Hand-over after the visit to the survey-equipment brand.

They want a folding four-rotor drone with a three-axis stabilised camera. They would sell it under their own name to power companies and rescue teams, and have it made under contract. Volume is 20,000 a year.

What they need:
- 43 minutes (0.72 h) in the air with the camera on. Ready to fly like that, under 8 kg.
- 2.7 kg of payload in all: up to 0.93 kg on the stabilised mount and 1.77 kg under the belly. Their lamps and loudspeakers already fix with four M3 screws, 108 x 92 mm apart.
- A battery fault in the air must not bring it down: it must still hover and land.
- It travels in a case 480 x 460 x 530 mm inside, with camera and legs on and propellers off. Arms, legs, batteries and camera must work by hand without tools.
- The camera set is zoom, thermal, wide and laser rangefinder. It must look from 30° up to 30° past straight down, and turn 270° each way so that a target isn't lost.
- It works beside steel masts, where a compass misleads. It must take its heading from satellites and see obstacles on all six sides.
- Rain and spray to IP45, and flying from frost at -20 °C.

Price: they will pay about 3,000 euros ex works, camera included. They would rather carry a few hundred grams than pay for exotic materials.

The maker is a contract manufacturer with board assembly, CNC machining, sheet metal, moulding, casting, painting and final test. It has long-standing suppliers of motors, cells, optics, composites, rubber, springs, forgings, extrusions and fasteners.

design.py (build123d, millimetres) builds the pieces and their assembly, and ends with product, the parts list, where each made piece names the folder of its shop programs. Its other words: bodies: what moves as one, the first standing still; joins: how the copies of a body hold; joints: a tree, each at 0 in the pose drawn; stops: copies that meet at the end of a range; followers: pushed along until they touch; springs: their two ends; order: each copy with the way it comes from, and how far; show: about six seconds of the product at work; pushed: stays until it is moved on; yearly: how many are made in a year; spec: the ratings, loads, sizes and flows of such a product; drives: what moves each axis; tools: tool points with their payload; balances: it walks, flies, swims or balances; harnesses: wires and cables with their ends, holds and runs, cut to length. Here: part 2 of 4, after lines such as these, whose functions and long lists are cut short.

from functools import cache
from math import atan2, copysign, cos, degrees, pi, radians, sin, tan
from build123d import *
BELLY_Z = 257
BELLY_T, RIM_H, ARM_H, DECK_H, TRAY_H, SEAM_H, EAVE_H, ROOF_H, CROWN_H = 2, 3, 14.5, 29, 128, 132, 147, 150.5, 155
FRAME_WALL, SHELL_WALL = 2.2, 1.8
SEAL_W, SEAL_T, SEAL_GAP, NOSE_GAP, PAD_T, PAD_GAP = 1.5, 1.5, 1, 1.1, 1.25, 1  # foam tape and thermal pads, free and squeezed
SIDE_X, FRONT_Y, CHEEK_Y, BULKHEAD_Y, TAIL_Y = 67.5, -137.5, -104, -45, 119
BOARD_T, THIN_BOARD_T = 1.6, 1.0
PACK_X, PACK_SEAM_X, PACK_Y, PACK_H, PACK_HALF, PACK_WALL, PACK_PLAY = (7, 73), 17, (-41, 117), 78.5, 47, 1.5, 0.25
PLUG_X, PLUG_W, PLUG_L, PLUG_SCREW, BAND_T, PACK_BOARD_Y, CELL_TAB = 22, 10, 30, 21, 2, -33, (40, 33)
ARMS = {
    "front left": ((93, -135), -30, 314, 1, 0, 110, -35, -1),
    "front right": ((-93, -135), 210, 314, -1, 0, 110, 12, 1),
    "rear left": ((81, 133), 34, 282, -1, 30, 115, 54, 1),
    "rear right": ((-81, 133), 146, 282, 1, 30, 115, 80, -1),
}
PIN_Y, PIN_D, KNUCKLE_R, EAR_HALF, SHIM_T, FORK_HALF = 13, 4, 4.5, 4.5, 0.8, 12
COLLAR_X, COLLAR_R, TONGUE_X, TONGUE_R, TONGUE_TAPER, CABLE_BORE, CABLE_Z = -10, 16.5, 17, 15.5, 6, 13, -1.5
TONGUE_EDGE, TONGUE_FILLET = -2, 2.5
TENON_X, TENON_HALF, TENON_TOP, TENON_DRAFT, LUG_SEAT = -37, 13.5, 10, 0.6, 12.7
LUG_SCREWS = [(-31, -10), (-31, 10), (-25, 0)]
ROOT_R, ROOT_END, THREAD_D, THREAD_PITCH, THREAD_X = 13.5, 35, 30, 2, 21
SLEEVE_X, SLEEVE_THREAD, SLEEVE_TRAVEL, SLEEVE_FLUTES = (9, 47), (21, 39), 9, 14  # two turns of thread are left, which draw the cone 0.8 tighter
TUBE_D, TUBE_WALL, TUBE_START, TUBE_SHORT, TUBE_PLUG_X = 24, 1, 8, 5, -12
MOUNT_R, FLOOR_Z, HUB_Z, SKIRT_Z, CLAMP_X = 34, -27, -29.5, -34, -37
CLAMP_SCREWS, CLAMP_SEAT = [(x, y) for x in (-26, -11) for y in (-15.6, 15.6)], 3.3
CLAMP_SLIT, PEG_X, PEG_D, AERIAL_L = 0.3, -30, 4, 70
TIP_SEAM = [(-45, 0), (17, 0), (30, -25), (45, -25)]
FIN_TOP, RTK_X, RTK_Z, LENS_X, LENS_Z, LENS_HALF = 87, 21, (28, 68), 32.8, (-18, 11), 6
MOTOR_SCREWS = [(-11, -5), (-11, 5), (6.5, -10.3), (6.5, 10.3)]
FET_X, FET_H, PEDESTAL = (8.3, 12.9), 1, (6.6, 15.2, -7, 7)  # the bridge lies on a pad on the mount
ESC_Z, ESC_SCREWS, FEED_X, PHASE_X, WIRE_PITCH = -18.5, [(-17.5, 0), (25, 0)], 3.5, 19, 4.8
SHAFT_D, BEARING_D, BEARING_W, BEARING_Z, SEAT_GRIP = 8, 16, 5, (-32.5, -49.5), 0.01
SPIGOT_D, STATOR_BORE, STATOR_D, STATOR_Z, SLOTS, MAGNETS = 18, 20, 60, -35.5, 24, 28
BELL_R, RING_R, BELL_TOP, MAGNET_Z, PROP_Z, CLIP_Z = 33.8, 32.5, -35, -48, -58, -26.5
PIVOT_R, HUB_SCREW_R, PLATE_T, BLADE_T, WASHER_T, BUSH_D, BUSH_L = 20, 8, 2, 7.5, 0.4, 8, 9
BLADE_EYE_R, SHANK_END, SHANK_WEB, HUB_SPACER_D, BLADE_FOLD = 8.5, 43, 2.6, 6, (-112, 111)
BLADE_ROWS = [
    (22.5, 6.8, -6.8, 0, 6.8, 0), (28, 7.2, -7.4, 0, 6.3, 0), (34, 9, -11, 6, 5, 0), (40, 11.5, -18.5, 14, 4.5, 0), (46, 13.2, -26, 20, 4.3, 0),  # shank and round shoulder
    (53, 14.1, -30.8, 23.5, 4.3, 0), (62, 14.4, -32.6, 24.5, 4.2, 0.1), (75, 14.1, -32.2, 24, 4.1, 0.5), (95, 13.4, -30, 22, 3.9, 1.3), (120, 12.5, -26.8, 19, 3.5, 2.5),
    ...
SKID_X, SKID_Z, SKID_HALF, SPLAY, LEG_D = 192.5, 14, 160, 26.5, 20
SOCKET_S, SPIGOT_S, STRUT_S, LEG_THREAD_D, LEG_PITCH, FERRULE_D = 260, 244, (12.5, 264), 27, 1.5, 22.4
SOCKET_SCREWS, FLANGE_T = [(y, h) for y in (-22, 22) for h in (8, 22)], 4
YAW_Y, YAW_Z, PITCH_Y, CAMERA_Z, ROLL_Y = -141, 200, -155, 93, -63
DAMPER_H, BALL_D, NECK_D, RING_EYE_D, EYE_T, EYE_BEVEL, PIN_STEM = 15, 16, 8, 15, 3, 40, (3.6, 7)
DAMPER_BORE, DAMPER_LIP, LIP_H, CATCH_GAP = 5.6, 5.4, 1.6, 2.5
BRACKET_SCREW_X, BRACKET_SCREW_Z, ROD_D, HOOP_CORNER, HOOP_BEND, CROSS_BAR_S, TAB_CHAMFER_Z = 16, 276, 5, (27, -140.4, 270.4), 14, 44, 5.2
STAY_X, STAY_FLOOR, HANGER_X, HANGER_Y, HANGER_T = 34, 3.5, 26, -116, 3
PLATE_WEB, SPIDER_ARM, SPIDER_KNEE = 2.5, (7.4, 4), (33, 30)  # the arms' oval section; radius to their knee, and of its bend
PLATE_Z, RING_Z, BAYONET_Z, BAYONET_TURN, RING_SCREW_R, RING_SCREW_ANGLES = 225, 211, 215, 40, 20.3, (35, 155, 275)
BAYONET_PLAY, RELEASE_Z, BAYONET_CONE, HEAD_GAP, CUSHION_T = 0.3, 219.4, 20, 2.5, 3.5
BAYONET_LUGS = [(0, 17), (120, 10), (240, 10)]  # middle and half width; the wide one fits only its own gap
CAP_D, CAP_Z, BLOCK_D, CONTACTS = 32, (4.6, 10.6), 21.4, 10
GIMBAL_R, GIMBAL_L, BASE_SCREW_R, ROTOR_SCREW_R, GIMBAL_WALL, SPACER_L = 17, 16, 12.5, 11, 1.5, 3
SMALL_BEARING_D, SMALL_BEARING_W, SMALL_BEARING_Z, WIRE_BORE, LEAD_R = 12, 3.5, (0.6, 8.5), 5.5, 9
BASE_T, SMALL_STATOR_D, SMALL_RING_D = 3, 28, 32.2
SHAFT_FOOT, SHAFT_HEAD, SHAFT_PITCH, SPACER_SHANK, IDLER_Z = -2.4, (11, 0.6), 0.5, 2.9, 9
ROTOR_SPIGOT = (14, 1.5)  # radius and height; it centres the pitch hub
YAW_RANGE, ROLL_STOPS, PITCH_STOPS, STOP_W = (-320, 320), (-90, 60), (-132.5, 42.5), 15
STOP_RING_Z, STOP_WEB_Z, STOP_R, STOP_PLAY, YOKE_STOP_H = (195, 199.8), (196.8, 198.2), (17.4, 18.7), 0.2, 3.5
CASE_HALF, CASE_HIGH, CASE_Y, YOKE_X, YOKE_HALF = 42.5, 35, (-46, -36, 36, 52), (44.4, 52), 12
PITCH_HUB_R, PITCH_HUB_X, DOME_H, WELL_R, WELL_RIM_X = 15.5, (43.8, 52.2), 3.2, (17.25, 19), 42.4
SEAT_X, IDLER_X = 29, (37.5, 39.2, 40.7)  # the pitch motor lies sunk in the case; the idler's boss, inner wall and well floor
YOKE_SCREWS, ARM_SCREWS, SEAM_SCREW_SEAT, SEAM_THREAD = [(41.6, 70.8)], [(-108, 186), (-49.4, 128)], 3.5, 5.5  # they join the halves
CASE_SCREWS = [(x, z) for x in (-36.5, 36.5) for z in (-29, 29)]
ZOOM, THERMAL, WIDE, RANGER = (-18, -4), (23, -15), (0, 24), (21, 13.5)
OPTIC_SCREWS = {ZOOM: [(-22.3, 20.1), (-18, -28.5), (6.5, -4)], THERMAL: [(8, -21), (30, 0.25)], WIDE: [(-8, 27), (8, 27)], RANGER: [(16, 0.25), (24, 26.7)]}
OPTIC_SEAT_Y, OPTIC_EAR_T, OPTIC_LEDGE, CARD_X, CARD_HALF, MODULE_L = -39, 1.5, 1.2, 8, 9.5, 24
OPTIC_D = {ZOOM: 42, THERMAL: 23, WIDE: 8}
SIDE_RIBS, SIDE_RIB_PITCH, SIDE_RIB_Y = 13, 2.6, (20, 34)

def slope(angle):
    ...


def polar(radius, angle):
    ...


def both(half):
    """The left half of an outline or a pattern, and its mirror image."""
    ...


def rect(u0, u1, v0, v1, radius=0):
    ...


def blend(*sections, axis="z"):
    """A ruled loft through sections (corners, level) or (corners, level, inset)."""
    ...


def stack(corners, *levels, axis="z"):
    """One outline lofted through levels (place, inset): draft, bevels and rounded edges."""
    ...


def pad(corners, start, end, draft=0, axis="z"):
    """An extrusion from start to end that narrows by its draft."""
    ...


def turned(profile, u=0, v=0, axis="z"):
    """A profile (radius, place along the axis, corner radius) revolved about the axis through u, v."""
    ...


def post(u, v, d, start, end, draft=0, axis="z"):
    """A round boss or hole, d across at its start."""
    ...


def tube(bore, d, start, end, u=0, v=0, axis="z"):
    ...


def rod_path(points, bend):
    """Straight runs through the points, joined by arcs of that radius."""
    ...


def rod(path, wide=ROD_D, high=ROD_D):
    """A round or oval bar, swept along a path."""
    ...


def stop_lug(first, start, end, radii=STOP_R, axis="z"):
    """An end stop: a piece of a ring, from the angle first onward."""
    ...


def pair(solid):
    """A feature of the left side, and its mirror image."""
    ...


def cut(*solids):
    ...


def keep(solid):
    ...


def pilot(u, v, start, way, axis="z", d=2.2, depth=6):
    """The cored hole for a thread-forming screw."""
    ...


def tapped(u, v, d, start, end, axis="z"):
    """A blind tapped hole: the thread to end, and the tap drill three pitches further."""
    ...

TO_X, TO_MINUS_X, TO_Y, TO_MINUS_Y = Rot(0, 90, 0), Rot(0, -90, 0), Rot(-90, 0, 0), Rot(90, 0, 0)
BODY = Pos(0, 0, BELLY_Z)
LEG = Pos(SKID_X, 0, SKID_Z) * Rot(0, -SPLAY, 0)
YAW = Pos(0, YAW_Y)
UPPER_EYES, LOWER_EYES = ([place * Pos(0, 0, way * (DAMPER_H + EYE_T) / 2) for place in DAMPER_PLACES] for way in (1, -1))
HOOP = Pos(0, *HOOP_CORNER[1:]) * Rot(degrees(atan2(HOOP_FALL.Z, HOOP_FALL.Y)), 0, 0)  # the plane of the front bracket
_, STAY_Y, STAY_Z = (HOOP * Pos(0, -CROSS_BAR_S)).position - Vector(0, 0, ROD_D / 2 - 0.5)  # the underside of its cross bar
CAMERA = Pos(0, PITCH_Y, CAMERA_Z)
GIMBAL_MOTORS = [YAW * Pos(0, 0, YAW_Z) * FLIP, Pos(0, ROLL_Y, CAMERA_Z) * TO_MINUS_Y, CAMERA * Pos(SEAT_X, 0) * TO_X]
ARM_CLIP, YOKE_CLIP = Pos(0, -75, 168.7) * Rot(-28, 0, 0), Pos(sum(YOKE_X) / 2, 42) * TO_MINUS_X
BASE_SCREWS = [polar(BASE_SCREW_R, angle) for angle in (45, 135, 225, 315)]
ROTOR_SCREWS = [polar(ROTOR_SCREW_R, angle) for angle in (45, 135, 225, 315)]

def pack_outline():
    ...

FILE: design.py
def make_pack_base():
    back, guide = PACK_X[0], (TRAY_H - DECK_H) / 2 - PACK_PLAY
    with BuildPart() as part:
        add(stack(pack_outline(), (back, 1.2), (back + 1, 0.15), (PACK_SEAM_X, 0), axis="x"))
        add(pad(rect(PACK_Y[0] + 6, PACK_Y[1] - 6, -guide, guide, 2), PACK_SEAM_X, PACK_SEAM_X - 2, axis="x"))  # runs behind the rails
        tongue = stack(pack_outline(), (PACK_SEAM_X - 0.5, 0.76), (PACK_SEAM_X + 1.1, 0.82), axis="x")
        add(tongue - pad(rect(PACK_Y[0], PACK_Y[0] + 3, -PLUG_L / 2 - 0.5, PLUG_L / 2 + 0.5), PACK_SEAM_X - 1, PACK_SEAM_X + 2, -2, "x"))
        cut(stack(pack_outline(), (back + PACK_WALL, PACK_WALL + 0.6), (back + 2, PACK_WALL + 0.15), (PACK_SEAM_X + 1.5, PACK_WALL), axis="x"))
    return part.part


# ---------------------------------------------------------------- arms

def tongue_radius(x):
    return TONGUE_R + (TONGUE_X - x) * slope(TONGUE_TAPER)


def hinge_lug(side, tilt, drilled=True):
    """The fixed half of an arm hinge: a tenon in the frame, a fork for the pin, and a tongue that the sleeve closes over."""
    gap, bottom, grip = EAR_HALF + SHIM_T + 0.05, RIM_H - ARM_H, SLEEVE_X[0] + 1
    with BuildPart() as part:
        with Locations(Rot(tilt, 0, 0)):
            add(turned([(0, COLLAR_X), (COLLAR_R, COLLAR_X), (tongue_radius(grip), grip), (TONGUE_R, TONGUE_X, 0.5), (ROOT_R + 0.25, TONGUE_X), (ROOT_R + 0.03, 0),
                        (11.2, 0), (10.8, COLLAR_X + 2.6, 0.8), (0, COLLAR_X + 2.6)], axis="x"))
            cut(pad([(0, TONGUE_EDGE, TONGUE_FILLET), (TONGUE_X + 1, TONGUE_EDGE - 0.6), (TONGUE_X + 1, 20), (0, 20)], -20, 20))
            ear = [(COLLAR_X, PIN_Y - KNUCKLE_R - 0.4), (KNUCKLE_R, PIN_Y - KNUCKLE_R + 0.1, 4.3), (KNUCKLE_R, PIN_Y + KNUCKLE_R - 0.1, 4.3), (COLLAR_X, PIN_Y + KNUCKLE_R + 0.4)]
            add(pad(ear, -FORK_HALF - 1, FORK_HALF + 1) & pad(rect(0, 20, -FORK_HALF - 0.07, FORK_HALF + 0.07), COLLAR_X, 6, TENON_DRAFT, "x"))
            cut(pad(rect(PIN_Y - KNUCKLE_R - 0.6, 20, 0.07 - gap, gap - 0.07), COLLAR_X + 2.6, 6, -TENON_DRAFT, "x"))
            cut(pad(rect(PIN_Y - 4, 20, FORK_HALF, FORK_HALF + 5), -4, 6, -TENON_DRAFT, "x"))
            if drilled:
                cut(post(0, PIN_Y, PIN_D, FORK_HALF + 1, -8), post(0, PIN_Y, 3, -8, -FORK_HALF - 4))
        add(pad(rect(-TENON_HALF, TENON_HALF, bottom, TENON_TOP, 1), COLLAR_X, TENON_X, TENON_DRAFT, "x"))
        half = CABLE_BORE / 2
        channel = both([(half - 0.6, bottom - 2), (half - 0.6, bottom + 6, 1.5), (TENON_HALF - 2.5, bottom + 6, 1.5), (TENON_HALF - 2.5, TENON_TOP - 5.6, 1.5)])
        cut(pad(channel, COLLAR_X, TENON_X - 1, -1.5, "x"))
        cut(post(0, CABLE_Z, CABLE_BORE, COLLAR_X, COLLAR_X + 2.7, -2, "x"))
        if drilled:
            cut(*[post(x, y, 3, TENON_TOP + 1, bottom - 1) for x, y in LUG_SCREWS])
        if side < 0:
            mirror(about=Plane.XZ, mode=Mode.REPLACE)
    return part.part


def make_front_left_lug():
    return hinge_lug(*ARMS["front left"][3:5])


def make_front_right_lug():
    return hinge_lug(*ARMS["front right"][3:5])


def make_rear_left_lug():
    return hinge_lug(*ARMS["rear left"][3:5])


def make_rear_right_lug():
    return hinge_lug(*ARMS["rear right"][3:5])


def make_arm_root(stock=0):
    """With stock, it is the casting before the lathe and the drill."""
    crest, socket, end = THREAD_D / 2 + stock, TUBE_D / 2 + 0.1 - stock, ROOT_END + stock
    with BuildPart() as part:
        add(turned([(8.5, 0), (ROOT_R, 0), (ROOT_R, THREAD_X - 1.5), (crest, THREAD_X), (crest, end - 1.2), (crest - 1.2, end),
                    (socket + 0.4, end), (socket, end - 0.4), (socket - stock, TUBE_START + stock), (9, TUBE_START + stock)], axis="x"))
        cut(*[pad(rect(-6, 6, PIN_Y - KNUCKLE_R - 0.7, 22, 1), way * EAR_HALF, way * 16, -2) for way in (1, -1)])
        ear = [(-KNUCKLE_R, PIN_Y - KNUCKLE_R, 4.4), (0.5, PIN_Y - KNUCKLE_R), (TUBE_START - 0.5, 10), (TUBE_START - 0.5, PIN_Y + 1), (3, PIN_Y + KNUCKLE_R, 4), (-KNUCKLE_R, PIN_Y + KNUCKLE_R, 4.4)]
        add(stack(ear, (-EAR_HALF, 0.15), (0, 0), (EAR_HALF, 0.15)))
        if not stock:
            cut(post(0, PIN_Y, PIN_D, -6, 6))
    return part.part


def make_lock_sleeve(cored=False):
    """Cored, it is the moulding before its thread is cut."""
    (start, end), (first, last) = SLEEVE_X, SLEEVE_THREAD
    core, crest = (THREAD_D - THREAD_PITCH) / 2, THREAD_D / 2
    bore = [(core + 0.05, first + 0.1)] if cored else [(crest, last)]
    with BuildPart() as part:
        add(turned([(tongue_radius(start) + 0.6, start), (20.5, start), (20.4, start + 2), (18.8, start + 3), (18.3, end - 7, 4), (14.5, end), (TUBE_D / 2 + 0.3, end),
                    (TUBE_D / 2 + 0.3, end - 2.5), (core - 0.2, end - 6), (core - 0.12, last + 0.1), *bore, (crest, first),
                    (tongue_radius(first - 1) + 0.02, first - 1), (tongue_radius(start + 1) + 0.02, start + 1)], axis="x"))
        with Locations(*[Rot(360 * k / SLEEVE_FLUTES, 0, 0) for k in range(SLEEVE_FLUTES)]):
            cut(pad(rect(-1.3, 1.3, 17.7, 23, 0.6), start + 5, end, -0.8, "x"))
    return part.part


def tip_plan(start, end=35, half=16.4, nose=10.5, corner=2):
    """The outline of a tip housing, which narrows toward its lamp."""
    shoulder = max(14, (start + end) / 2 - 4) if half < 15 else 14
    return [(start, -half, corner), (shoulder, -half, 8), (end, -nose, 3.5), (end, nose, 3.5), (shoulder, half, 8), (start, half, corner)]


def above_tip_seam():
    return pad([*TIP_SEAM, (45, 100), (-45, 100)], -40, 40, axis="y")


def lead_way():
    return rect(PHASE_X - 2.4, PHASE_X + 2.4, -7.3, 7.3, 2)


def make_lead_grommet():
    with BuildPart() as part:
        add([stack(lead_way(), (FLOOR_Z + 1, -0.7), (FLOOR_Z, -0.7)), stack(lead_way(), (FLOOR_Z, -0.15), (HUB_Z - 0.5, -0.1))])
        cut(*[post(PHASE_X, k * WIRE_PITCH, 2.5, FLOOR_Z + 2, HUB_Z - 1) for k in (-1, 0, 1)])
    return part.part


def make_motor_mount(drilled=True):
    with BuildPart() as part:
        add(pad(tip_plan(-24, 33), HUB_Z, 0, 0.6))
        add(pad([(-16, 0), (-15, -15, 13), (15, -15, 13), (16, 0)], -22, CLAMP_X, axis="x"))  # saddle
        add(pad([(-33, -13), (-23, -25), (-23, -13)], -1.5, 1.5, axis="y"))
        add([stack(rect(x - 3.3, x + 3.3, -11, 4, 3), (0.6 * y, 0), (1.15 * y, 0.2), (1.22 * y, 1.2), axis="y") for x, y in CLAMP_SCREWS])
        cut(above_tip_seam())
        add(turned([(0, FLOOR_Z + 1.2), (17, FLOOR_Z + 1.2), (MOUNT_R - 0.2, FLOOR_Z - 1.4, 1.2), (MOUNT_R, SKIRT_Z), (MOUNT_R - 1.8, SKIRT_Z), (MOUNT_R - 2.2, HUB_Z - 1.2), (17, HUB_Z), (0, HUB_Z)]))
        for angle in (56, 90, 124, 236, 270, 304):  # cooling windows
            near = 19 if angle % 90 == 0 else 24.5
            cut(pad([(*polar(near, angle - 11), 1), (*polar(31, angle - 14), 1), (*polar(31, angle + 14), 1), (*polar(near, angle + 11), 1)], SKIRT_Z + 1, FLOOR_Z + 1.5, 3))
        cut(stack(tip_plan(-24, 33, corner=4), (FLOOR_Z, 2.8), (1, 2)))
        for way in (1, -1):  # cheeks under the tube's end
            add(pad(rect(-13.6, -8.4, way * 8.4, way * 15.4, 1), FLOOR_Z - 0.5, 0, 1))
        cut(post(0, 0, TUBE_D, CLAMP_X - 1, -TUBE_SHORT, axis="x"))
        add(post(PEG_X, 0, PEG_D - 0.05, -TUBE_D / 2 - 0.5, TUBE_WALL + 0.3 - TUBE_D / 2, 2))  # sets the motor's cant on the tube
        add([post(x, y, 5.4, FLOOR_Z - 0.5, ESC_Z, 3) for x, y in ESC_SCREWS])
        add(pad(rect(*PEDESTAL, 1), ESC_Z - FET_H - PAD_GAP, FLOOR_Z - 0.5, -1.5))
        cut(pad(lead_way(), FLOOR_Z + 1, HUB_Z - 2, 2))
        cut(post(0, 0, SPIGOT_D, FLOOR_Z + 1, HUB_Z - 1), *[post(x, y, 3.4, FLOOR_Z + 1, HUB_Z - 1) for x, y in MOTOR_SCREWS])
        if drilled:
            cut(*[tapped(x, y, 2.5, 0, -6) for x, y in CLAMP_SCREWS], *[tapped(x, y, 2, ESC_Z, ESC_Z - 4.2) for x, y in ESC_SCREWS])
    return part.part


def tip_cover(sections, room):
    """The upper half of the tube clamp, with the lamp's window and the housing of the antenna."""
    with BuildPart() as part:
        add(blend((tip_plan(3), FLOOR_Z), (tip_plan(3), 16, 0.45), *sections))
        add(pad([(-16, 0), (16, 0), (15, 9, 6), (7, 16, 3), (-7, 16, 3), (-15, 9, 6)], CLAMP_X, 8, axis="x"))
        add([pad(rect(x - 4, x + 4, y - 3.8, y + 3.8, 2), 0, 11, 1.5) for x, y in CLAMP_SCREWS])
        keep(above_tip_seam())
        cut(pad([(CLAMP_X - 1, 0), (CLAMP_X, 0), (CLAMP_X + 0.3, 17), (CLAMP_X - 1, 17)], -20, 20, axis="y"))
        cut(blend((tip_plan(3), FLOOR_Z, SHELL_WALL), (tip_plan(3), 15.5, SHELL_WALL + 0.45), *room))
        cut(post(0, 0, TUBE_D, CLAMP_X - 1, 7, axis="x"), pad(rect(CLAMP_X - 1, 6, -21, 21), -1, CLAMP_SLIT))
        cut(pad(rect(CLAMP_X + 4, -3, -4.5, 4.5, 2), 16.1, 14.4, 10))
        cut(*[turned([(0, -1), (1.35, -1), (1.45, CLAMP_SEAT), (2.4, CLAMP_SEAT), (2.6, 17), (0, 17)], x, y) for x, y in CLAMP_SCREWS])
        cut(pad(rect(-LENS_HALF, LENS_HALF, *LENS_Z, 2), 31, 36, axis="x"))
    return part.part


def make_front_tip_cover():
    waist, top = tip_plan(9, 33.5, 13.5, 9.5, 4), tip_plan(13.5, 31, 9, 7.5, 4)
    return tip_cover([(waist, 25), (top, FIN_TOP - 1.2), (top, FIN_TOP, 1.2)], [(waist, 24.5, SHELL_WALL), (top, FIN_TOP - SHELL_WALL, SHELL_WALL)])


def make_rear_tip_cover():
    with BuildPart() as part:
        add(tip_cover([(tip_plan(3), RTK_Z[0], 0.7)], [(tip_plan(3), RTK_Z[0] + 1, SHELL_WALL + 0.7)]))
    return part.part


def make_antenna_seat():
    """The floor of the RTK cap, spigoted into the rear tip cover."""
    base = RTK_Z[0]
    with BuildPart() as part:
        add(turned([(0, base), (25.6, base), (25.6, base + 1), (23.9, base + 1), (23.85, base + 3.5), (22.4, base + 3.5), (22.2, base + 1.8), (0, base + 1.8)], RTK_X))
        add(stack(tip_plan(3), (base, SHELL_WALL + 0.75), (base - 2.8, SHELL_WALL + 0.8)))
        cut(stack(tip_plan(3), (base - 3, SHELL_WALL + 2.1), (base + 2, SHELL_WALL + 2.3)))
    return part.part


def make_rtk_cap():
    high = RTK_Z[1] - RTK_Z[0] - 1
    with BuildPart() as part:
        add(turned([(24, 0), (25.6, 0), (22, high, 2.5), (0, high), (0, high - 1.6), (20.5, high - 1.6, 1), (23.95, 2.8)]))
    return part.part


def make_arm_lens():
    """The lamp's lens, with two domes to spread the light of the controller's LEDs."""
    outline = rect(-LENS_HALF, LENS_HALF, *LENS_Z, 2)
    with BuildPart() as part:
        add(stack(outline, (LENS_X, 0.04), (35.2, 0.07), (35.8, 0.8), axis="x"))
        add([turned([(0, 35.5), (4.2, 35.5), (2.6, 36.5, 2), (0, 36.7)], 0, z, "x") for z in (-9, 2)])
    return part.part


def make_stator_hub():
    foot, top = BEARING_Z[1], CLIP_Z - 0.2
    bore, stem, spigot = (BEARING_D - SEAT_GRIP) / 2, STATOR_BORE / 2 - 0.02, SPIGOT_D / 2 - 0.03
    with BuildPart() as part:
        add(turned([(bore + 0.2, top), (spigot - 0.3, top), (spigot, top - 0.3), (spigot, HUB_Z), (15.5, HUB_Z), (15.5, STATOR_Z), (stem, STATOR_Z),
                    (stem, foot + 0.4), (stem - 0.4, foot), (bore + 0.3, foot), (bore, foot + 0.3), (bore, top - 0.2)]))
        add(tube(14, BEARING_D + 1, foot + BEARING_W, BEARING_Z[0]))  # shoulder between two 688 bearings: the lower takes the lift, the upper the weight
        cut(*[post(x, y, 3, HUB_Z, STATOR_Z) for x, y in MOTOR_SCREWS])
    return part.part


def make_motor_shaft():
    r, top, foot = SHAFT_D / 2, CLIP_Z + 2, PROP_Z - PLATE_T + 0.2
    with BuildPart() as part:
        add(turned([(0, top), (r - 0.4, top), (r, top - 0.4), (r, CLIP_Z + 0.75), (3, CLIP_Z + 0.75), (3, CLIP_Z), (r, CLIP_Z),  # groove for DIN 6799 6
                    (r, foot + 0.4), (r - 0.4, foot), (0, foot)]))
    return part.part


def bell_outside():
    return [(12, PROP_Z), (14, PROP_Z + 2.2), (28, PROP_Z + 2.2), (BELL_R, -52.4), (BELL_R, BELL_TOP)]


def make_motor_bell(stock=0):
    """With stock, it is the forging before the lathe and the drill."""
    seat, top, draft = RING_R + 0.03 - stock, BELL_TOP + stock, slope(3) * bool(stock)
    *crown, _ = [(r + stock, z - stock) for r, z in bell_outside()]
    with BuildPart() as part:
        add(turned([(0, PROP_Z - stock), *crown, (BELL_R + stock + (top - crown[-1][1]) * draft, top), (seat, top), *[(seat, MAGNET_Z)] * (not stock),
                    (30.8, MAGNET_Z), (30.6, -51.6, 2), (27.4, -53.8, 2), (12.5, -53.8), (11.5, -51.5), (5.6, -51.5), (5.2, BEARING_Z[1]), (0, BEARING_Z[1])]))
        with PolarLocations(0, 6):
            cut(pad([(16, -4, 1.5), (26, -8, 1.5), (26, 8, 1.5), (16, 4, 1.5)], PROP_Z, -53, 3))
        if not stock:
            cut(post(0, 0, SHAFT_D - 0.03, PROP_Z - 1, -49), *[post(x, 0, 3, PROP_Z - 1, -51) for x in (-HUB_SCREW_R, HUB_SCREW_R)])
    return part.part


def hub_plate_outline():
    return both([(8, -9.5, 12), (PIVOT_R + 7, -6.5, 6), (PIVOT_R + 7, 6.5, 6), (8, 9.5, 12)])


def hub_plate_holes():
    return [(0, SHAFT_D + 0.2), *both([(HUB_SCREW_R, 3.2), (PIVOT_R, 3.2)])]


def make_hub_plate():
    with BuildPart() as part:
        add(pad(hub_plate_outline(), 0, PLATE_T))
        cut(*[post(x, 0, d, -1, PLATE_T + 1) for x, d in hub_plate_holes()])
    return part.part


def chord_point(row, share, lift=0):
    """A point of a blade section, that share of the chord behind the leading edge."""
    radius, lead, trail, angle, _, rise = row
    y = lead + (trail - lead) * share
    return Vector(radius - PIVOT_R, y, rise + y * slope(angle) + lift)


def aerofoil(row):
    """A blade section. Toward the root it fills out to a shank with round edges, nearly as thick and wide as the eye."""
    edge, camber = 0.45 + max(SHANK_END - row[0], 0) * 0.12, 0.35 * min(max(row[0] - 34, 0) / 21, 1)
    form, spots, nose = [(0, 0), (0.08, 0.62), (0.3, 1), (0.65, 0.68), (1, 0)], [0, 0.14, 0.36, 0.68, 1], 0.45 * edge / (row[1] - row[2])
    upper, lower = ([chord_point(row, share, way * (edge + (row[4] - 2 * edge) * full * (0.5 + way * camber))) for share, full in form] for way in (1, -1))
    return Wire([Edge.make_spline(upper, parameters=spots), Edge.make_spline([upper[-1], chord_point(row, 1 + nose), lower[-1]], parameters=[0, 0.5, 1]),
                 Edge.make_spline(lower, parameters=spots), Edge.make_spline([lower[0], chord_point(row, -nose), upper[0]], parameters=[0, 0.5, 1])])


def blade(hand):
    with BuildPart() as part:
        add(Solid.make_loft([aerofoil(row) for row in BLADE_ROWS]))
        add(turned([(0, -BLADE_T / 2), (BLADE_EYE_R - 0.08, -BLADE_T / 2), (BLADE_EYE_R, 0), (BLADE_EYE_R - 0.08, BLADE_T / 2), (0, BLADE_T / 2)]).rotate(Axis.Z, 180))
        cut(post(0, 0, BUSH_D + 0.25, BUSH_L / 2, -BUSH_L / 2, 0.5))
        cut(*[pad(rect(6.4, 15, -3.9, 3.9, 1.8), way * SHANK_WEB / 2, way * BUSH_L / 2, -5) for way in (1, -1)])  # cored where it carries least
        if hand < 0:
            mirror(about=Plane.XZ, mode=Mode.REPLACE)
    return part.part


def make_anticlockwise_blade():
    return blade(1)


def make_clockwise_blade():
    return blade(-1)


# ---------------------------------------------------------------- legs

def make_leg_socket(stock=0):
    """With stock, it is the casting before the lathe and the drill."""
    crest, bore, foot, top = LEG_THREAD_D / 2 + stock, FERRULE_D / 2 + 0.1, SPIGOT_S, STRUT_S[1] + 2
    neck = [(crest + 0.2, SOCKET_S)] if stock else [(crest, SOCKET_S - 3), (crest - 1, SOCKET_S - 3), (crest - 1, SOCKET_S)]
    with BuildPart() as part:
        add(turned([(0, top), (bore - 0.1, top), (bore + 0.2, foot), (crest - 0.9, foot), (crest, foot + 0.9), *neck,
                    (15.8, SOCKET_S), (16, SOCKET_S + 30, 9), (6, SOCKET_S + 38.5), (0, SOCKET_S + 38.5)]))
        for pocket in ([(1.5, 0), (2, 10.5), (8, 23), (13, 23), (13, 0)], [(-1.5, 0), (-1.8, 4), (-4, 4.3), (-13, 8.8), (-13, 0)]):
            cut(post(0, 0, 2 * bore - 0.6, top, top + 24, 1.5) & pad([(x, top + z) for x, z in pocket], -13, 13, axis="y"))
        add(pad(rect(-1.4, 1.4, -6, 6, 1), top + 0.5, top - 2.4, 3))  # key for the ferrule
        with Locations(LEG.inverse() * BODY):
            flange = stack(rect(SIDE_X - 1, SIDE_X + FLANGE_T + 0.19, RIM_H + 0.5, DECK_H - 2), (-28, 0.28), (0, 0), (28, 0.28), axis="y")
            add(flange & pad(rect(-27, 27, RIM_H, DECK_H - 1.5, 5), SIDE_X - 1, SIDE_X + FLANGE_T + 1, axis="x"))
            cut(pad(rect(0, SIDE_X, -40, 40), -0.3, 60))
            if not stock:
                cut(*[post(y, h, 3.4, SIDE_X - 1, SIDE_X + FLANGE_T + 1, axis="x") for y, h in SOCKET_SCREWS])
    return part.part


def make_leg_ferrule():
    r, bore, top = FERRULE_D / 2, LEG_D / 2 + 0.03, STRUT_S[1] + 1.8
    with BuildPart() as part:
        add(turned([(bore + 0.22, SPIGOT_S - 3), (12.35, SPIGOT_S - 3), (12.3, SPIGOT_S), (r + 0.15, SPIGOT_S), (r - 0.1, top - 0.5), (r - 0.6, top), (0, top), (0, top - 4.2),
                    (7.8, top - 4.2), (8, STRUT_S[1]), (bore, STRUT_S[1])]))
        cut(pad(rect(-1.6, 1.6, -6.3, 6.3, 1), top + 0.1, top - 2.7, 2))
    return part.part


def make_leg_collar(cored=False):
    """Cored, it is the moulding before its thread is cut."""
    top, lip, foot = SOCKET_S - 0.5, SPIGOT_S - 3, SOCKET_S - 28
    core, crest = (LEG_THREAD_D - LEG_PITCH) / 2, LEG_THREAD_D / 2
    bore = [(core + 0.07, top - 0.5)] if cored else [(crest, lip + 2.6)]
    with BuildPart() as part:
        add(turned([(crest + 0.4, top), (15.7, top), (16, lip + 5), (15.6, lip - 1, 4), (13, foot), (LEG_D / 2 + 0.25, foot), (LEG_D / 2 + 0.35, lip), (core - 0.15, lip), (core - 0.09, lip + 2.5), *bore, (crest, top - 0.4)]))
        for way in (1, -1):  # wings
            add(blend((rect(-2, 2, way * 14, way * 24, 1.2), lip + 5), (rect(-1.5, 1.5, way * 12, way * 23, 1), foot + 1)))
    return part.part


def make_leg_tee():
    bore, half, high = LEG_D / 2 + 0.04, 29, 42
    with BuildPart() as part:
        add(turned([(0, -half), (11.8, -half), (12.8, -10, 20), (12.8, 10, 20), (11.8, half), (0, half)], axis="y"))
        add(turned([(0, 0), (12.4, 0), (12, high), (0, high)]))
        fillet(part.edges(Select.NEW), 1.5)
        add(stack([(-21, 10), (21, 10), (10, 24), (-10, 24)], (-1.2, 0.1), (0, 0), (1.2, 0.1), axis="x"))
        cut(turned([(0, -half - 1), (bore + 0.27, -half - 1), (bore, 0), (bore + 0.27, half + 1), (0, half + 1)], axis="y"))
        cut(post(0, 0, 2 * bore, STRUT_S[0], high + 1, -0.52))
    return part.part


def make_skid_cap():
    with BuildPart() as part:
        add(turned([(0, 3), (SKID_Z - 1, 3, 2), (SKID_Z, -1), (SKID_Z, -3), (13, -4), (SKID_Z - 0.3, -5), (SKID_Z - 0.3, -7), (12.6, -8), (12, -20), (LEG_D / 2, -20), (LEG_D / 2 - 0.3, -19), (LEG_D / 2 - 0.3, 0), (0, 0)]))
    return part.part


# ---------------------------------------------------------------- gimbal mount

def damper_eye():
    """The ring that takes a damper's neck. Its rim is bevelled both ways, so that it leaves the die aslant."""
    face = RING_EYE_D / 2 - EYE_T / 2 * slope(EYE_BEVEL)
    return turned([(0, -EYE_T / 2), (face, -EYE_T / 2), (RING_EYE_D / 2, 0), (face, EYE_T / 2), (0, EYE_T / 2)]).rotate(Axis.Z, 90)


def damper_seat(drilled):
    """The room for the damper's lips on both faces of an eye, and the hole between them."""
    lip, face = DAMPER_LIP + 0.4, EYE_T / 2
    rooms = [post(0, 0, 2 * lip, way * face, way * (face + 5), -EYE_BEVEL - 10).rotate(Axis.Z, 90) for way in (1, -1)]
    return rooms + [post(0, 0, NECK_D, -face, face)] * drilled


def hoop_path():
    """The front bracket in its own plane: from one eye up to the nose, and down to the other."""
    corner, eye = Vector(HOOP_CORNER[0], 0), (HOOP.inverse() * UPPER_EYES[0]).position
    foot = eye + (corner - eye).normalized() * (NECK_D / 2 + 0.6)
    return rod_path(both([(foot.X, foot.Y), (corner.X, 0)]), HOOP_BEND)


def bracket_tab():
    """The outline of the front bracket's screw tab, where it lies on the nose."""
    return both([(BRACKET_SCREW_X + 4, HOOP_CORNER[2] + 0.6), (BRACKET_SCREW_X + 4, BRACKET_SCREW_Z + 4, 4)])


def make_front_bracket(drilled=True):
    """An A-frame of round bars."""
    eye, half = (HOOP.inverse() * UPPER_EYES[0]).position, ROD_D / 2 - 0.5
    reach = HOOP_CORNER[0] - CROSS_BAR_S * (eye.X - HOOP_CORNER[0]) / eye.Y - 0.3
    knuckle = eye + (Vector(HOOP_CORNER[0], 0) - eye).normalized() * (RING_EYE_D / 2 - 0.7)
    with BuildPart() as part:
        add(rod(hoop_path()))
        with Locations(HOOP.inverse()):
            add(pad(bracket_tab(), FRONT_Y, FRONT_Y - 3, 4, "y"))
            bar = [(STAY_Y + y, STAY_Z + z, radius) for y, z, radius in both([(half, 0, 0.9), (half, 2 * half, half - 0.1)])]  # flat underneath, for the stays
            add(pad(bar, -reach, reach, axis="x"))
        cut(pad(rect(-30, 30, 0, 20), TAB_CHAMFER_Z, 2 * TAB_CHAMFER_Z))
        add(pair(turned([(0, -2.7), (2.8, -2.7, 0.7), (2.8, 2.7, 1.2), (0, 2.7)], knuckle.X, knuckle.Y)))  # where a bar runs into its slanting eye
        with Locations(*[HOOP.inverse() * place for place in UPPER_EYES[::3]]):
            add(damper_eye())
            cut(*damper_seat(drilled))
        if drilled:
            with Locations(HOOP.inverse()):
                cut(*pair(post(STAY_X, STAY_Y, 2, STAY_Z - 1, STAY_Z + 5)), *pair(post(BRACKET_SCREW_X, BRACKET_SCREW_Z, 3.4, FRONT_Y + 1, FRONT_Y - 4, axis="y")))
    return part.part

def stay_path():
    """The rear bracket's left rail: from under the cross bar up to the belly, and down to the rear eye."""
    low, high, eye = STAY_Z - ROD_D / 2 - 0.3, BELLY_Z - HANGER_T, Plane(UPPER_EYES[1])
    knee = Vector(STAY_X, HANGER_Y + 6, high)
    rim = eye.origin + (knee.project_to_plane(eye) - eye.origin).normalized() * RING_EYE_D / 2
    foot = rim + (rim - knee).normalized() * 2.4
    return rod_path([(STAY_X, STAY_Y, low), (STAY_X, STAY_Y + 8, low), (STAY_X, HANGER_Y - 9, high), knee, foot], 12)


def make_rear_bracket(drilled=True):
    middle, floor = STAY_Z - ROD_D / 2 - 0.3, STAY_Z - STAY_FLOOR
    with BuildPart() as part:
        add(pair(rod(stay_path())))
        add(pad(rect(-STAY_X + 0.6, STAY_X - 0.6, HANGER_Y - 4, HANGER_Y + 4, 1), BELLY_Z - HANGER_T, BELLY_Z, 6))
        add(pair(turned([(0, STAY_Z), (3.4, STAY_Z), (3.7, middle), (3.4, 2 * middle - STAY_Z), (0, 2 * middle - STAY_Z)], STAY_X, STAY_Y)))
        with Locations(*UPPER_EYES[1:3]):
            add(damper_eye())
            cut(*damper_seat(drilled))
        cut(*pair(post(STAY_X, STAY_Y, 2.5, floor, STAY_Z + 1, -2)), *pair(post(STAY_X, STAY_Y, 4.4, floor, floor - 3, -3)))
        cut(*pair(post(HANGER_X, HANGER_Y, 3.2, BELLY_Z - HANGER_T, BELLY_Z + 1, -2)))
    return part.part


def spider_paths():
    """The damped plate's four arms, from the hub outward."""
    (knee, bend), level, paths = SPIDER_KNEE, PLATE_Z + PLATE_WEB, []
    for place in LOWER_EYES:
        eye = (YAW.inverse() * place).position
        root, corner = (Vector(*polar(radius, degrees(atan2(eye.Y, eye.X))), level) for radius in (CAP_D / 2 - 2, knee))
        paths.append(rod_path([root, corner, eye + (corner - eye).normalized() * (NECK_D / 2 + 0.3)], bend))
    return paths


def make_damped_plate(drilled=True):
    web, seat = PLATE_Z + PLATE_WEB, PLATE_Z + CAP_Z[0]
    with BuildPart() as part:
        add(turned([(0, PLATE_Z), (23.3, PLATE_Z), (23.5, web), (CAP_D / 2 + 0.4, web), (CAP_D / 2 + 0.2, seat), (0, seat)]))
        add([rod(path, *SPIDER_ARM) for path in spider_paths()])
        with Locations(*[YAW.inverse() * place for place in LOWER_EYES]):
            add(damper_eye())
            cut(*damper_seat(drilled))
        cut(post(0, 0, BLOCK_D + 0.2, PLATE_Z, seat, 0.6))
        cut(*[post(*polar(RING_SCREW_R, angle), 2.4, PLATE_Z - 1, PLATE_Z + 6) for angle in RING_SCREW_ANGLES])
        cut(*[post(*polar(RING_SCREW_R, angle), 4.6, web, PLATE_Z + 6, -5) for angle in RING_SCREW_ANGLES])
    return part.part


def damper_ball(wall=0):
    return Solid.make_sphere(BALL_D / 2 - wall)


def make_damper():
    """A silicone ball, 40 Shore A, with a wall of 1 mm; its necks button into the eyes."""
    neck, half = NECK_D / 2, DAMPER_H / 2
    lip = half + EYE_T
    side = [(DAMPER_LIP, half), (neck, half), (neck, lip), (DAMPER_LIP, lip), (DAMPER_LIP, lip + 0.9), (neck + 0.5, lip + LIP_H), (0, lip + LIP_H)]
    with BuildPart() as part:
        add([damper_ball(), turned([*side, *[(r, -z) for r, z in reversed(side)]])])
        cut(damper_ball(1), post(0, 0, DAMPER_BORE, -DAMPER_H, DAMPER_H))
    return part.part


def catch_level():
    """Where the safety pin ends, below the damper's middle."""
    return -DAMPER_H / 2 - EYE_T - LIP_H - CATCH_GAP


def make_damper_pin():
    """It fills the upper neck and passes freely through the lower. Its head and its washer are wider than the eyes, so that a torn damper drops nothing."""
    seat, plug, foot = DAMPER_H / 2 + EYE_T + LIP_H, DAMPER_BORE / 2 + 0.1, catch_level()
    stem, top = PIN_STEM[0] / 2, seat + PIN_STEM[1]
    with BuildPart() as part:
        add(turned([(0, foot), (1.8, foot), (2, DAMPER_H / 2 - 1), (plug - 0.05, DAMPER_H / 2), (plug, seat), (5, seat), (5, seat + 1.3, 0.5), (stem, seat + 1.3), (stem, top, 0.3), (0, top)]))
        cut(pilot(0, 0, foot, 1, d=1.7, depth=6))
    return part.part


def sector(radius, middle, half):
    return [(0, 0), polar(radius, middle - half), polar(radius, middle), polar(radius, middle + half)]


def bayonet_seat(radius):
    """A point of the cone on which the head's lugs lie."""
    return radius, BAYONET_Z + (radius - 17.8) * slope(BAYONET_CONE)


def make_coupling_ring(drilled=True):
    """The bayonet socket: the head's three lugs pass its gaps and turn onto its lip, whose cone centres them as the cushion presses them down."""
    with BuildPart() as part:
        add(turned([(17.7, RING_Z + 0.4), (18.1, RING_Z), (22, RING_Z), (22.8, RING_Z + 1), (23.2, PLATE_Z), (20.5, PLATE_Z), bayonet_seat(20.1), bayonet_seat(17.8)]))
        for angle, half in BAYONET_LUGS:
            cut(post(0, 0, 39.7, RING_Z - 1, BAYONET_Z + 1, -1.5) & pad(sector(30, angle - BAYONET_TURN, half + 3), RING_Z - 1, BAYONET_Z + 2, -2))
        add([post(*polar(RING_SCREW_R, angle), 5.1, BAYONET_Z - 1, PLATE_Z, 1.5) for angle in RING_SCREW_ANGLES])
        with PolarLocations(0, 30, 6):
            cut(pad(rect(22.3, 25, -0.9, 0.9, 0.5), RING_Z - 1, PLATE_Z - 4, 1.5))
        if drilled:
            cut(*[tapped(*polar(RING_SCREW_R, angle), 2, PLATE_Z, PLATE_Z - 4.5) for angle in RING_SCREW_ANGLES])
            cut(post(0, RELEASE_Z, 4, -25, -19, axis="x"))
    return part.part


def motor_seat_holes(start, end):
    """The openings of a wall that carries a gimbal motor, about z."""
    return [post(0, 0, 21, start, end), *[post(x, y, 2.2, start, end) for x, y in BASE_SCREWS]]


def make_gimbal_head(drilled=True):
    top, shoulder = PLATE_Z - HEAD_GAP, RING_Z - BAYONET_PLAY
    ledge, lugs = top - BOARD_T, turned([bayonet_seat(16.8), bayonet_seat(19.6), (19.55, BAYONET_Z + 3), (16.8, BAYONET_Z + 3)])
    with BuildPart() as part:
        add(turned([(0, YAW_Z), (19.7, YAW_Z), (20, shoulder), (17.5, shoulder), (17.35, top), (16.2, top), (16.17, ledge), (15.95, ledge), (15.75, YAW_Z + GIMBAL_WALL), (0, YAW_Z + GIMBAL_WALL)]))
        cut(*[turned([(19.3, z - 0.45), (20.3, z - 0.9), (20.3, z + 0.9), (19.3, z + 0.45)]) for z in (YAW_Z + 3.5, YAW_Z + 7.5)])  # grip rings
        add([lugs & pad(sector(30, angle, half), BAYONET_Z - 1, BAYONET_Z + 4, 1) for angle, half in BAYONET_LUGS])
        add(stop_lug(270 - STOP_W / 2, YAW_Z + 0.5, STOP_WEB_Z[1] + STOP_PLAY))
        cut(*motor_seat_holes(YAW_Z - 1, YAW_Z + 2))
        if drilled:
            cut(post(0, RELEASE_Z, 2.2, -19, -15, axis="x"))
    return part.part


def make_stop_ring():
    """It floats between head and arm. The arm's lug takes it along until it meets the head's, at 330 degrees either way."""
    (low, high), (under, over), bore, rim = STOP_RING_Z, STOP_WEB_Z, GIMBAL_R + 0.15, STOP_R[1] + STOP_PLAY
    with BuildPart() as part:
        add(turned([(bore, under), (20, under), (19.97, high), (rim + 0.03, high), (rim, over), (bore + 0.02, over)]))
        add([stop_lug(90 - STOP_W / 2, under + 0.5, low + STOP_PLAY), stop_lug(90 - STOP_W / 2, over - 0.5, high - 0.05, (STOP_R[0], rim + 0.4))])
    return part.part


# ---------------------------------------------------------------- gimbal and camera

def make_gimbal_motor_base():
    bore, (low, top) = (SMALL_BEARING_D - SEAT_GRIP) / 2, [z + SMALL_BEARING_W for z in SMALL_BEARING_Z]
    with BuildPart() as part:
        add(turned([(bore, 0.3), (bore + 0.3, 0), (GIMBAL_R, 0), (GIMBAL_R, BASE_T), (6.98, BASE_T), (6.98, top - 0.3), (6.68, top), (bore + 0.2, top), (bore, top - 0.2)]))
        add(tube(10.8, SMALL_BEARING_D + 1, low, SMALL_BEARING_Z[1]))  # shoulder between two MR128 bearings
        cut(*[post(x, y, 2, -1, 4) for x, y in BASE_SCREWS], post(0, -LEAD_R, 3, -1, 4))
    return part.part


def rotor_spigot():
    radius, high = ROTOR_SPIGOT
    return [(radius - 0.3, GIMBAL_L), (radius, GIMBAL_L - 0.3), (radius, GIMBAL_L - high), (GIMBAL_R, GIMBAL_L - high)]


def make_gimbal_rotor():
    r, floor, rim, seat = SHAFT_D / 2, GIMBAL_L - 3, BASE_T + 0.5, SMALL_RING_D / 2 + 0.03
    with BuildPart() as part:
        add(turned([(r - 0.015, GIMBAL_L), *rotor_spigot(), (GIMBAL_R, rim), (seat, rim), (seat, floor), (r - 0.015, floor)]))
        cut(*[post(x, y, 2, floor - 1, GIMBAL_L + 1) for x, y in ROTOR_SCREWS])
    return part.part


def make_gimbal_shaft():
    """Its head carries the rotor, and its nut takes the play out of the bearings. The bore's mouth is eased for the wires."""
    r, bore, head, top = SHAFT_D / 2, WIRE_BORE / 2, SHAFT_HEAD[0] / 2, GIMBAL_L + SHAFT_HEAD[1]
    with BuildPart() as part:
        add(turned([(bore, SHAFT_FOOT), (r - 0.3, SHAFT_FOOT), (r, SHAFT_FOOT + 0.3), (r, GIMBAL_L), (head, GIMBAL_L), (head, top), (bore + 0.8, top), (bore, top - 0.8)]))
    return part.part


def rotor_pocket(seat, rim, u=0, v=0, axis="z"):
    return post(u, v, 2 * GIMBAL_R + 0.2, seat, rim, -2, axis)


def wire_room(seat, way, u=0, v=0, axis="z"):
    """The hollow behind a rotor, where the wires leave its shaft."""
    return turned([(0, seat + way * 5.7), (1, seat + way * 5.7), (7.5, seat + way * 5.5), (8, seat - way), (0, seat - way)], u, v, axis)


def seam_screw_hole(u, v, axis="z"):
    """The counterbore of a screw that joins two halves."""
    seat = SEAM_SCREW_SEAT
    return turned([(0, -1), (1.2, -1), (1.3, seat), (2.15, seat), (2.4, seat + 11), (0, seat + 11)], u, v, axis)


def wire_clip(outward):
    """A slotted rib on the wall at x = outward, which grips the leads that run along y"""
    rib = pad(rect(-1.5, 1.5, -3.2, 3.2, 0.5), outward + 0.5, outward - 5, 1.5, "x")
    return rib - pad([(outward - 6, -1.12), (outward - 0.5, -1.06, 1), (outward - 0.5, 1.06, 1), (outward - 6, 1.12)], -2, 2, axis="y")


def yaw_arm_outline():
    rear, front = ROLL_Y + 18, ROLL_Y + 1
    return [(YAW_Y + 10, 191), (-100, 190, 20), (rear, 162, 10), (rear, CAMERA_Z + 8), (front, CAMERA_Z + 8), (front, 153, 6), (-104, 176, 14), (YAW_Y + 10, YAW_Z - GIMBAL_L - 7)]


def yaw_arm_half(side, drilled=True):
    """Half of the arm from the yaw motor's cup, back and down to the roll motor's housing."""
    seat, rear, wall, outline = YAW_Z - GIMBAL_L, ROLL_Y + 18, GIMBAL_WALL, yaw_arm_outline()
    track, lip, rim = STOP_RING_Z[0], STOP_WEB_Z[0] - STOP_PLAY, STOP_R[1] + STOP_PLAY
    with BuildPart() as part:
        add(stack(outline, (-1, 0), (9.5, 0.3), (12, 2.4), axis="x"))
        add(turned([(0, seat - 7), (20, seat - 7, 2.5), (20, track), (19.97, lip), (rim + 0.03, lip), (rim, track), (0, track)], 0, YAW_Y))
        add(YAW * stop_lug(270 - STOP_W / 2, track - 0.5, lip - 0.05, (STOP_R[0], rim + 0.4)))
        add(turned([(0, ROLL_Y), (18.5, ROLL_Y), (18.5, rear + 1, 0.6), (0, rear + 1)], 0, CAMERA_Z, "y"))
        split(bisect_by=Plane.YZ)
        cut(stack(outline, (-1, wall), (8.8, wall + 0.3), (12 - wall, 3.2), axis="x") - pad(rect(YAW_Y - 19, YAW_Y + 19, seat - 9, YAW_Z), -2, 14, -1.5, "x"))
        add(ARM_CLIP * wire_clip(12 - wall))
        add([post(y, z, 6.4, 0, 12.5 - wall, -1.5, "x") for y, z in ARM_SCREWS])
        if side > 0:
            cut(*[seam_screw_hole(y, z, "x") for y, z in ARM_SCREWS])
        elif drilled:
            cut(*[tapped(y, z, 2, 0, SEAM_THREAD, "x") for y, z in ARM_SCREWS])
        cut(rotor_pocket(seat, YAW_Z, 0, YAW_Y), wire_room(seat, -1, 0, YAW_Y))
        cut(pad(rect(YAW_Y, YAW_Y + 24, seat - 5.4, seat + 0.5), -1, 4, 2, "x"))  # wire way under the rotor
        cut(post(0, CAMERA_Z, 33, rear + 1, ROLL_Y + wall, 1.5, "y"))
        cut(*[post(x, YAW_Y + y, 2.2, seat - 8, seat + 1) for x, y in ROTOR_SCREWS], *[post(x, YAW_Y + y, 4.2, seat - 8, seat - 5) for x, y in ROTOR_SCREWS])
        with Locations(GIMBAL_MOTORS[1]):
            cut(*motor_seat_holes(-2, 1))
        if side < 0:
            mirror(about=Plane.YZ, mode=Mode.REPLACE)
        else:
            add(GIMBAL_MOTORS[1] * stop_lug(ROLL_STOPS[1] + STOP_W, -1.3, 5))  # between the lugs of the two yoke halves
    return part.part


def make_left_yaw_arm():
    return yaw_arm_half(1)


def make_right_yaw_arm():
    return yaw_arm_half(-1)


def make_roll_cap():
    with BuildPart() as part:
        add(turned([(0, 2), (18.3, 2, 1.4), (18.4, 0), (16.46, 0), (16.38, -2.6), (15.2, -2.6), (15.1, 0.5), (0, 0.5)]))
    return part.part


def yoke_plan():
    seat, (inner, outer) = ROLL_Y - PITCH_Y - GIMBAL_L, YOKE_X
    return both([(29, seat + 8, 10), (outer, seat - 8, 10), (outer - 0.6, 4), (inner, 4), (inner, seat - 16.5, 6), (27, seat - 5, 8)])


def pitch_stop():
    return pad(rect(-YOKE_X[0] - 1, -WELL_RIM_X - 0.3, STOP_R[0], STOP_R[0] + 2), 0, YOKE_STOP_H, 0.6)


def make_yoke_half(drilled=True):
    """The upper half of the roll yoke; turned over, it is the lower."""
    seat, (inner, outer), wall, hub = ROLL_Y - PITCH_Y - GIMBAL_L, PITCH_HUB_X, GIMBAL_WALL, PITCH_HUB_R
    pitch_seat, plan, way = SEAT_X + GIMBAL_L, yoke_plan(), YOKE_X[0] + wall + 0.2
    with BuildPart() as part:
        add(stack(plan, (0, 0), (YOKE_HALF - 2, 0.3), (YOKE_HALF, 1.9)))
        add(turned([(0, seat - 7), (19, seat - 7, 2), (19, seat + 9), (0, seat + 9)], axis="y"))
        add(pair(turned([(0, inner), (hub, inner), (hub, outer - 1.4), (hub - 1, outer), (0, outer)], axis="x")))
        hubs = [pad(outline, -2, 14, -1.5) for outline in (rect(-18.8, 18.8, seat - 8, seat + 10), rect(-outer - 1, outer + 1, -hub, hub + 0.2))]
        cut(*stack(plan, (-1, wall), (YOKE_HALF - 2.6, wall + 0.3), (YOKE_HALF - wall, 2.7)).cut(*hubs).solids())
        bosses = [post(x, y, 6.4 if x < 0 else 5, 0, YOKE_HALF - 1, -2) for x, y in both(YOKE_SCREWS)]
        add([feature & stack(plan, (0, 0.8), (YOKE_HALF - 2.4, 1), (YOKE_HALF, 2.3)) for feature in (*bosses, YOKE_CLIP * wire_clip(YOKE_HALF - wall))])
        cut(*[seam_screw_hole(-x, y) for x, y in YOKE_SCREWS], *[tapped(x, y, 2, 0, SEAM_THREAD) for x, y in YOKE_SCREWS if drilled])
        cut(rotor_pocket(seat, seat + 10, axis="y"), wire_room(seat, -1, axis="y"))
        drafted = pad(rect(-pitch_seat - 0.1, pitch_seat + 0.1, -20, 20), -0.5, 20, 0.53)
        cut(*pair(post(0, 0, 2 * ROTOR_SPIGOT[0] + 0.15, pitch_seat + 1, inner - 0.5, -2, "x") & drafted), *pair(wire_room(pitch_seat, 1, axis="x")))
        cut(pad(both([(8, seat - 5.4), (24, seat - 3.4), (24, seat + 0.5)]), -1, 4, 2))  # wire ways
        cut(*pair(pad([(pitch_seat - 0.5, 0), (pitch_seat + 5, 0), (pitch_seat + 4.8, 20), (way, 20), (way, 12), (pitch_seat - 0.5, 10)], -1, 4, 2)))
        with Locations(*[CAMERA.inverse() * motor for motor in GIMBAL_MOTORS[1:]], Pos(-SEAT_X, 0) * TO_MINUS_X):
            cut(*[turned([(0, GIMBAL_L - 1), (1.1, GIMBAL_L - 1), (1.1, GIMBAL_L + 5), (2.1, GIMBAL_L + 5), (2.1, GIMBAL_L + 9), (0, GIMBAL_L + 9)], x, y) for x, y in ROTOR_SCREWS])
        add([CAMERA.inverse() * GIMBAL_MOTORS[1] * stop_lug(0, 7.5, 2), pitch_stop()])
        split(bisect_by=Plane.XY)
    return part.part


def dome(radius, base, high):
    """A spherical cap that stands on the level base."""
    sphere = (radius ** 2 + high ** 2) / (2 * high)
    middle = base + high - sphere + (sphere ** 2 - radius ** 2 / 4) ** 0.5
    rim, top = (radius, 0, base), (0, 0, base + high)
    profile = Wire([Edge.make_three_point_arc(rim, (radius / 2, 0, middle), top), Edge.make_line(top, (0, 0, base)), Edge.make_line((0, 0, base), rim)])
    return Solid.revolve(Face(profile), 360, Axis.Z)


def make_hub_cap():
    """The dome over the screws of a pitch hub. Its four pegs stand in their counterbores."""
    rim, edge = PITCH_HUB_R - 1.1, 0.7
    with BuildPart() as part:
        add([post(0, 0, 2 * rim, 0, edge), dome(rim, edge, DOME_H - edge)])
        cut(dome(8.4, 0, DOME_H - 1.7))
        add([post(x, y, 4.1, 0.5, -0.5, 3) for x, y in ROTOR_SCREWS])
    return part.part


def make_pitch_pivot():
    """The idle side's stub axle, which stands in the yoke like a rotor."""
    r, tip, collar = SHAFT_D / 2, IDLER_Z - 0.5, IDLER_Z + SMALL_BEARING_W
    with BuildPart() as part:
        add(turned([(0, tip), (r - 0.3, tip), (r, tip + 0.3), (r, collar), (4.6, collar), (4.6, GIMBAL_L - 3), (GIMBAL_R, GIMBAL_L - 3), *reversed(rotor_spigot()), (0, GIMBAL_L)]))
        cut(*[post(x, y, 2, GIMBAL_L - 4, GIMBAL_L + 1) for x, y in ROTOR_SCREWS])
    return part.part


def case_outline():
    return rect(-CASE_HALF, CASE_HALF, -CASE_HIGH, CASE_HIGH, 8)


def case_room():
    """The case's inside, drafted from its middle to both ends, with a screw rail left in each corner, the pitch motor's cup and the idler's boss."""
    (x, z), (boss, wall, _), (_, front, rear, _) = CASE_SCREWS[3], IDLER_X, CASE_Y
    corner = [(CASE_HALF, z - 0.6, 3.2), (x - 0.6, z - 0.6, 0.6), (x - 0.6, CASE_HIGH, 3.2)]
    outline = both([*[(u, -v, radius) for u, v, radius in reversed(corner)], *corner])
    floor = [(SEAT_X - GIMBAL_WALL + (abs(y) - BASE_SCREWS[0][1] + 1) * slope(1.1), y) for y in (front, 0, rear)]
    cup = post(0, 0, 2 * WELL_R[1] - 0.4, 0, CASE_HALF, axis="x") & pad([*floor, (CASE_HALF, rear), (CASE_HALF, front)], -CASE_HIGH, CASE_HIGH)
    idler = turned([(0, -boss), (8, -boss), (8.6, -wall), (WELL_R[1] - 0.6, -wall - 0.25), (WELL_R[1], -CASE_HALF), (0, -CASE_HALF)], axis="x")
    return stack(outline, (front - 1, GIMBAL_WALL - 0.1), (0, GIMBAL_WALL + 1.15), (rear + 1, GIMBAL_WALL + 0.8), axis="y").cut(cup, idler)


def make_camera_case(drilled=True):
    _, front, rear, _ = CASE_Y
    with BuildPart() as part:
        add(stack(case_outline(), (front, 0), (rear, 0.9), axis="y"))
        panel = [(-36, front + 2, 2), (-6, front + 2, 3), (8, front + 16, 3), (8, rear - 2, 2), (-36, rear - 2, 2)]
        add(stack(panel, (CASE_HIGH - 1.2, 0), (CASE_HIGH + 1.2, 1.6)))
        cut(*[pad(rect(-30, 2, y, y + 2.4, 0.8), CASE_HIGH + 1.3, CASE_HIGH + 0.3, 15) for y in range(front + 18, rear - 8, 8)])  # cooling ribs
        add(pair(post(0, 0, 2 * WELL_R[1], CASE_HALF - 1.4, WELL_RIM_X, 3, "x")))  # rims of the wells
        for first in (PITCH_STOPS[0] - STOP_W, PITCH_STOPS[1] + degrees(atan2(YOKE_STOP_H, STOP_R[0]))):
            add(stop_lug(first, 0.5 - WELL_RIM_X, 0.15 - PITCH_HUB_X[0], axis="x"))
        for z in [(k - (SIDE_RIBS - 1) / 2) * SIDE_RIB_PITCH for k in range(SIDE_RIBS)]:  # fine cooling ribs
            add(pair(pad(rect(*SIDE_RIB_Y, z - 0.75, z + 0.75), CASE_HALF - 1.2, CASE_HALF + 0.2, 8, "x")))
        cut(turned([(0, SEAT_X), (GIMBAL_R + 0.08, SEAT_X), (WELL_R[0], SEAT_X + BASE_T), (WELL_R[0] + 0.25, CASE_HALF), (0, CASE_HALF)], axis="x"))
        cut(post(0, 0, 2 * WELL_R[0], -IDLER_X[2], -CASE_HALF, -2, "x"))
        cut(case_room())
        with Locations(Pos(SEAT_X, 0) * TO_X):
            cut(*motor_seat_holes(-3, 1), *[post(x, y, 4.2, -SEAT_X, -SEAT_X - CASE_HALF) for x, y in BASE_SCREWS])  # the driver reaches through the far wall
        cut(post(0, 0, SMALL_BEARING_D - 1.2, -CASE_HALF, 1 - IDLER_X[0], 2, "x"))
        if drilled:
            cut(post(0, 0, SMALL_BEARING_D - SEAT_GRIP, -CASE_HALF, 1 - IDLER_X[0], axis="x"))  # seat for a flanged MF128 bearing
            cut(*[tapped(x, z, 2, start, end, "y") for x, z in CASE_SCREWS for start, end in ((front, front + 5), (rear, rear - 5))])
    return part.part


def ranger_outline():
    return rect(RANGER[0] - 13, RANGER[0] + 13, RANGER[1] - 10, RANGER[1] + 10, 3.5)


def optic_screws():
    return [screw for screws in OPTIC_SCREWS.values() for screw in screws]


def make_camera_bezel(drilled=True):
    """Each module's spigot stands in the opening behind its window, and its ears are screwed to bosses of one height."""
    face, seam, _, _ = CASE_Y
    with BuildPart() as part:
        add(stack(case_outline(), (seam, 0), (face + 2, 0.3), (face, 2.2), axis="y"))
        add(turned([(0, face + 1.5), (24.2, face + 1.5), (23.6, face - 5, 0.8), (0, face - 5)], *ZOOM, "y"))
        add(pad(rect(RANGER[0] - 15, RANGER[0] + 15, RANGER[1] - 12, RANGER[1] + 12, 5), face + 0.5, face - 1.2, 15, "y"))
        cut(stack(case_outline(), (seam + 1, GIMBAL_WALL), (face + 2.8, GIMBAL_WALL + 0.4), (face + 2, 2.8), axis="y"))
        corners = [rect(x - copysign(3.5, x), 2 * x, z - copysign(3.5, z), 2 * z, 3.4) for x, z in CASE_SCREWS]
        add([pad(corner, face + 1.5, seam, 2, "y") & stack(case_outline(), (face + 1.5, 1.3), (seam, 0.8), axis="y") for corner in corners])
        cut(*[turned([(0, face - 2), (2.2, face - 2), (2.1, seam - 4), (1.1, seam - 4), (1.1, seam + 1), (0, seam + 1)], x, z, "y") for x, z in CASE_SCREWS])
        for (centre, d), seat in zip(OPTIC_D.items(), (face - 1, face + 1, face + 1)):  # windows on their ledges
            cut(post(*centre, d, seat, face - 6, -3, "y"), post(*centre, d - 2 * OPTIC_LEDGE, face + 2.1, seat - 1, -1.5, "y"))
        cut(pad(ranger_outline(), face, face - 2, -3, "y"), stack(ranger_outline(), (face - 1, OPTIC_LEDGE - 0.08), (face + 2.1, OPTIC_LEDGE), axis="y"))
        add([post(x, z, 5, face + 1.5, OPTIC_SEAT_Y, 2, "y") for x, z in optic_screws()])
        if drilled:
            cut(*[tapped(x, z, 2, OPTIC_SEAT_Y, OPTIC_SEAT_Y - 4, "y") for x, z in optic_screws()])
    return part.part


def card_opening():
    return rect(CARD_X - CARD_HALF, CARD_X + CARD_HALF, -CARD_HALF, CARD_HALF, 3)


def make_card_door():
    """A silicone lid over the memory card, whose bead buttons in behind the wall."""
    back, plan = CASE_Y[3], card_opening()
    with BuildPart() as part:
        add(stack(plan, (back, -2), (back + 0.7, -1.9), (back + 1.2, -1.2), axis="y"))
        add(stack(plan, (back, -0.2), (back - 2.4, -0.2), (back - 2.5, -0.55), (back - 3.5, 0.1), axis="y"))
        cut(stack(plan, (back - 3.5, 1.6), (back, 1.8), axis="y"))
    return part.part
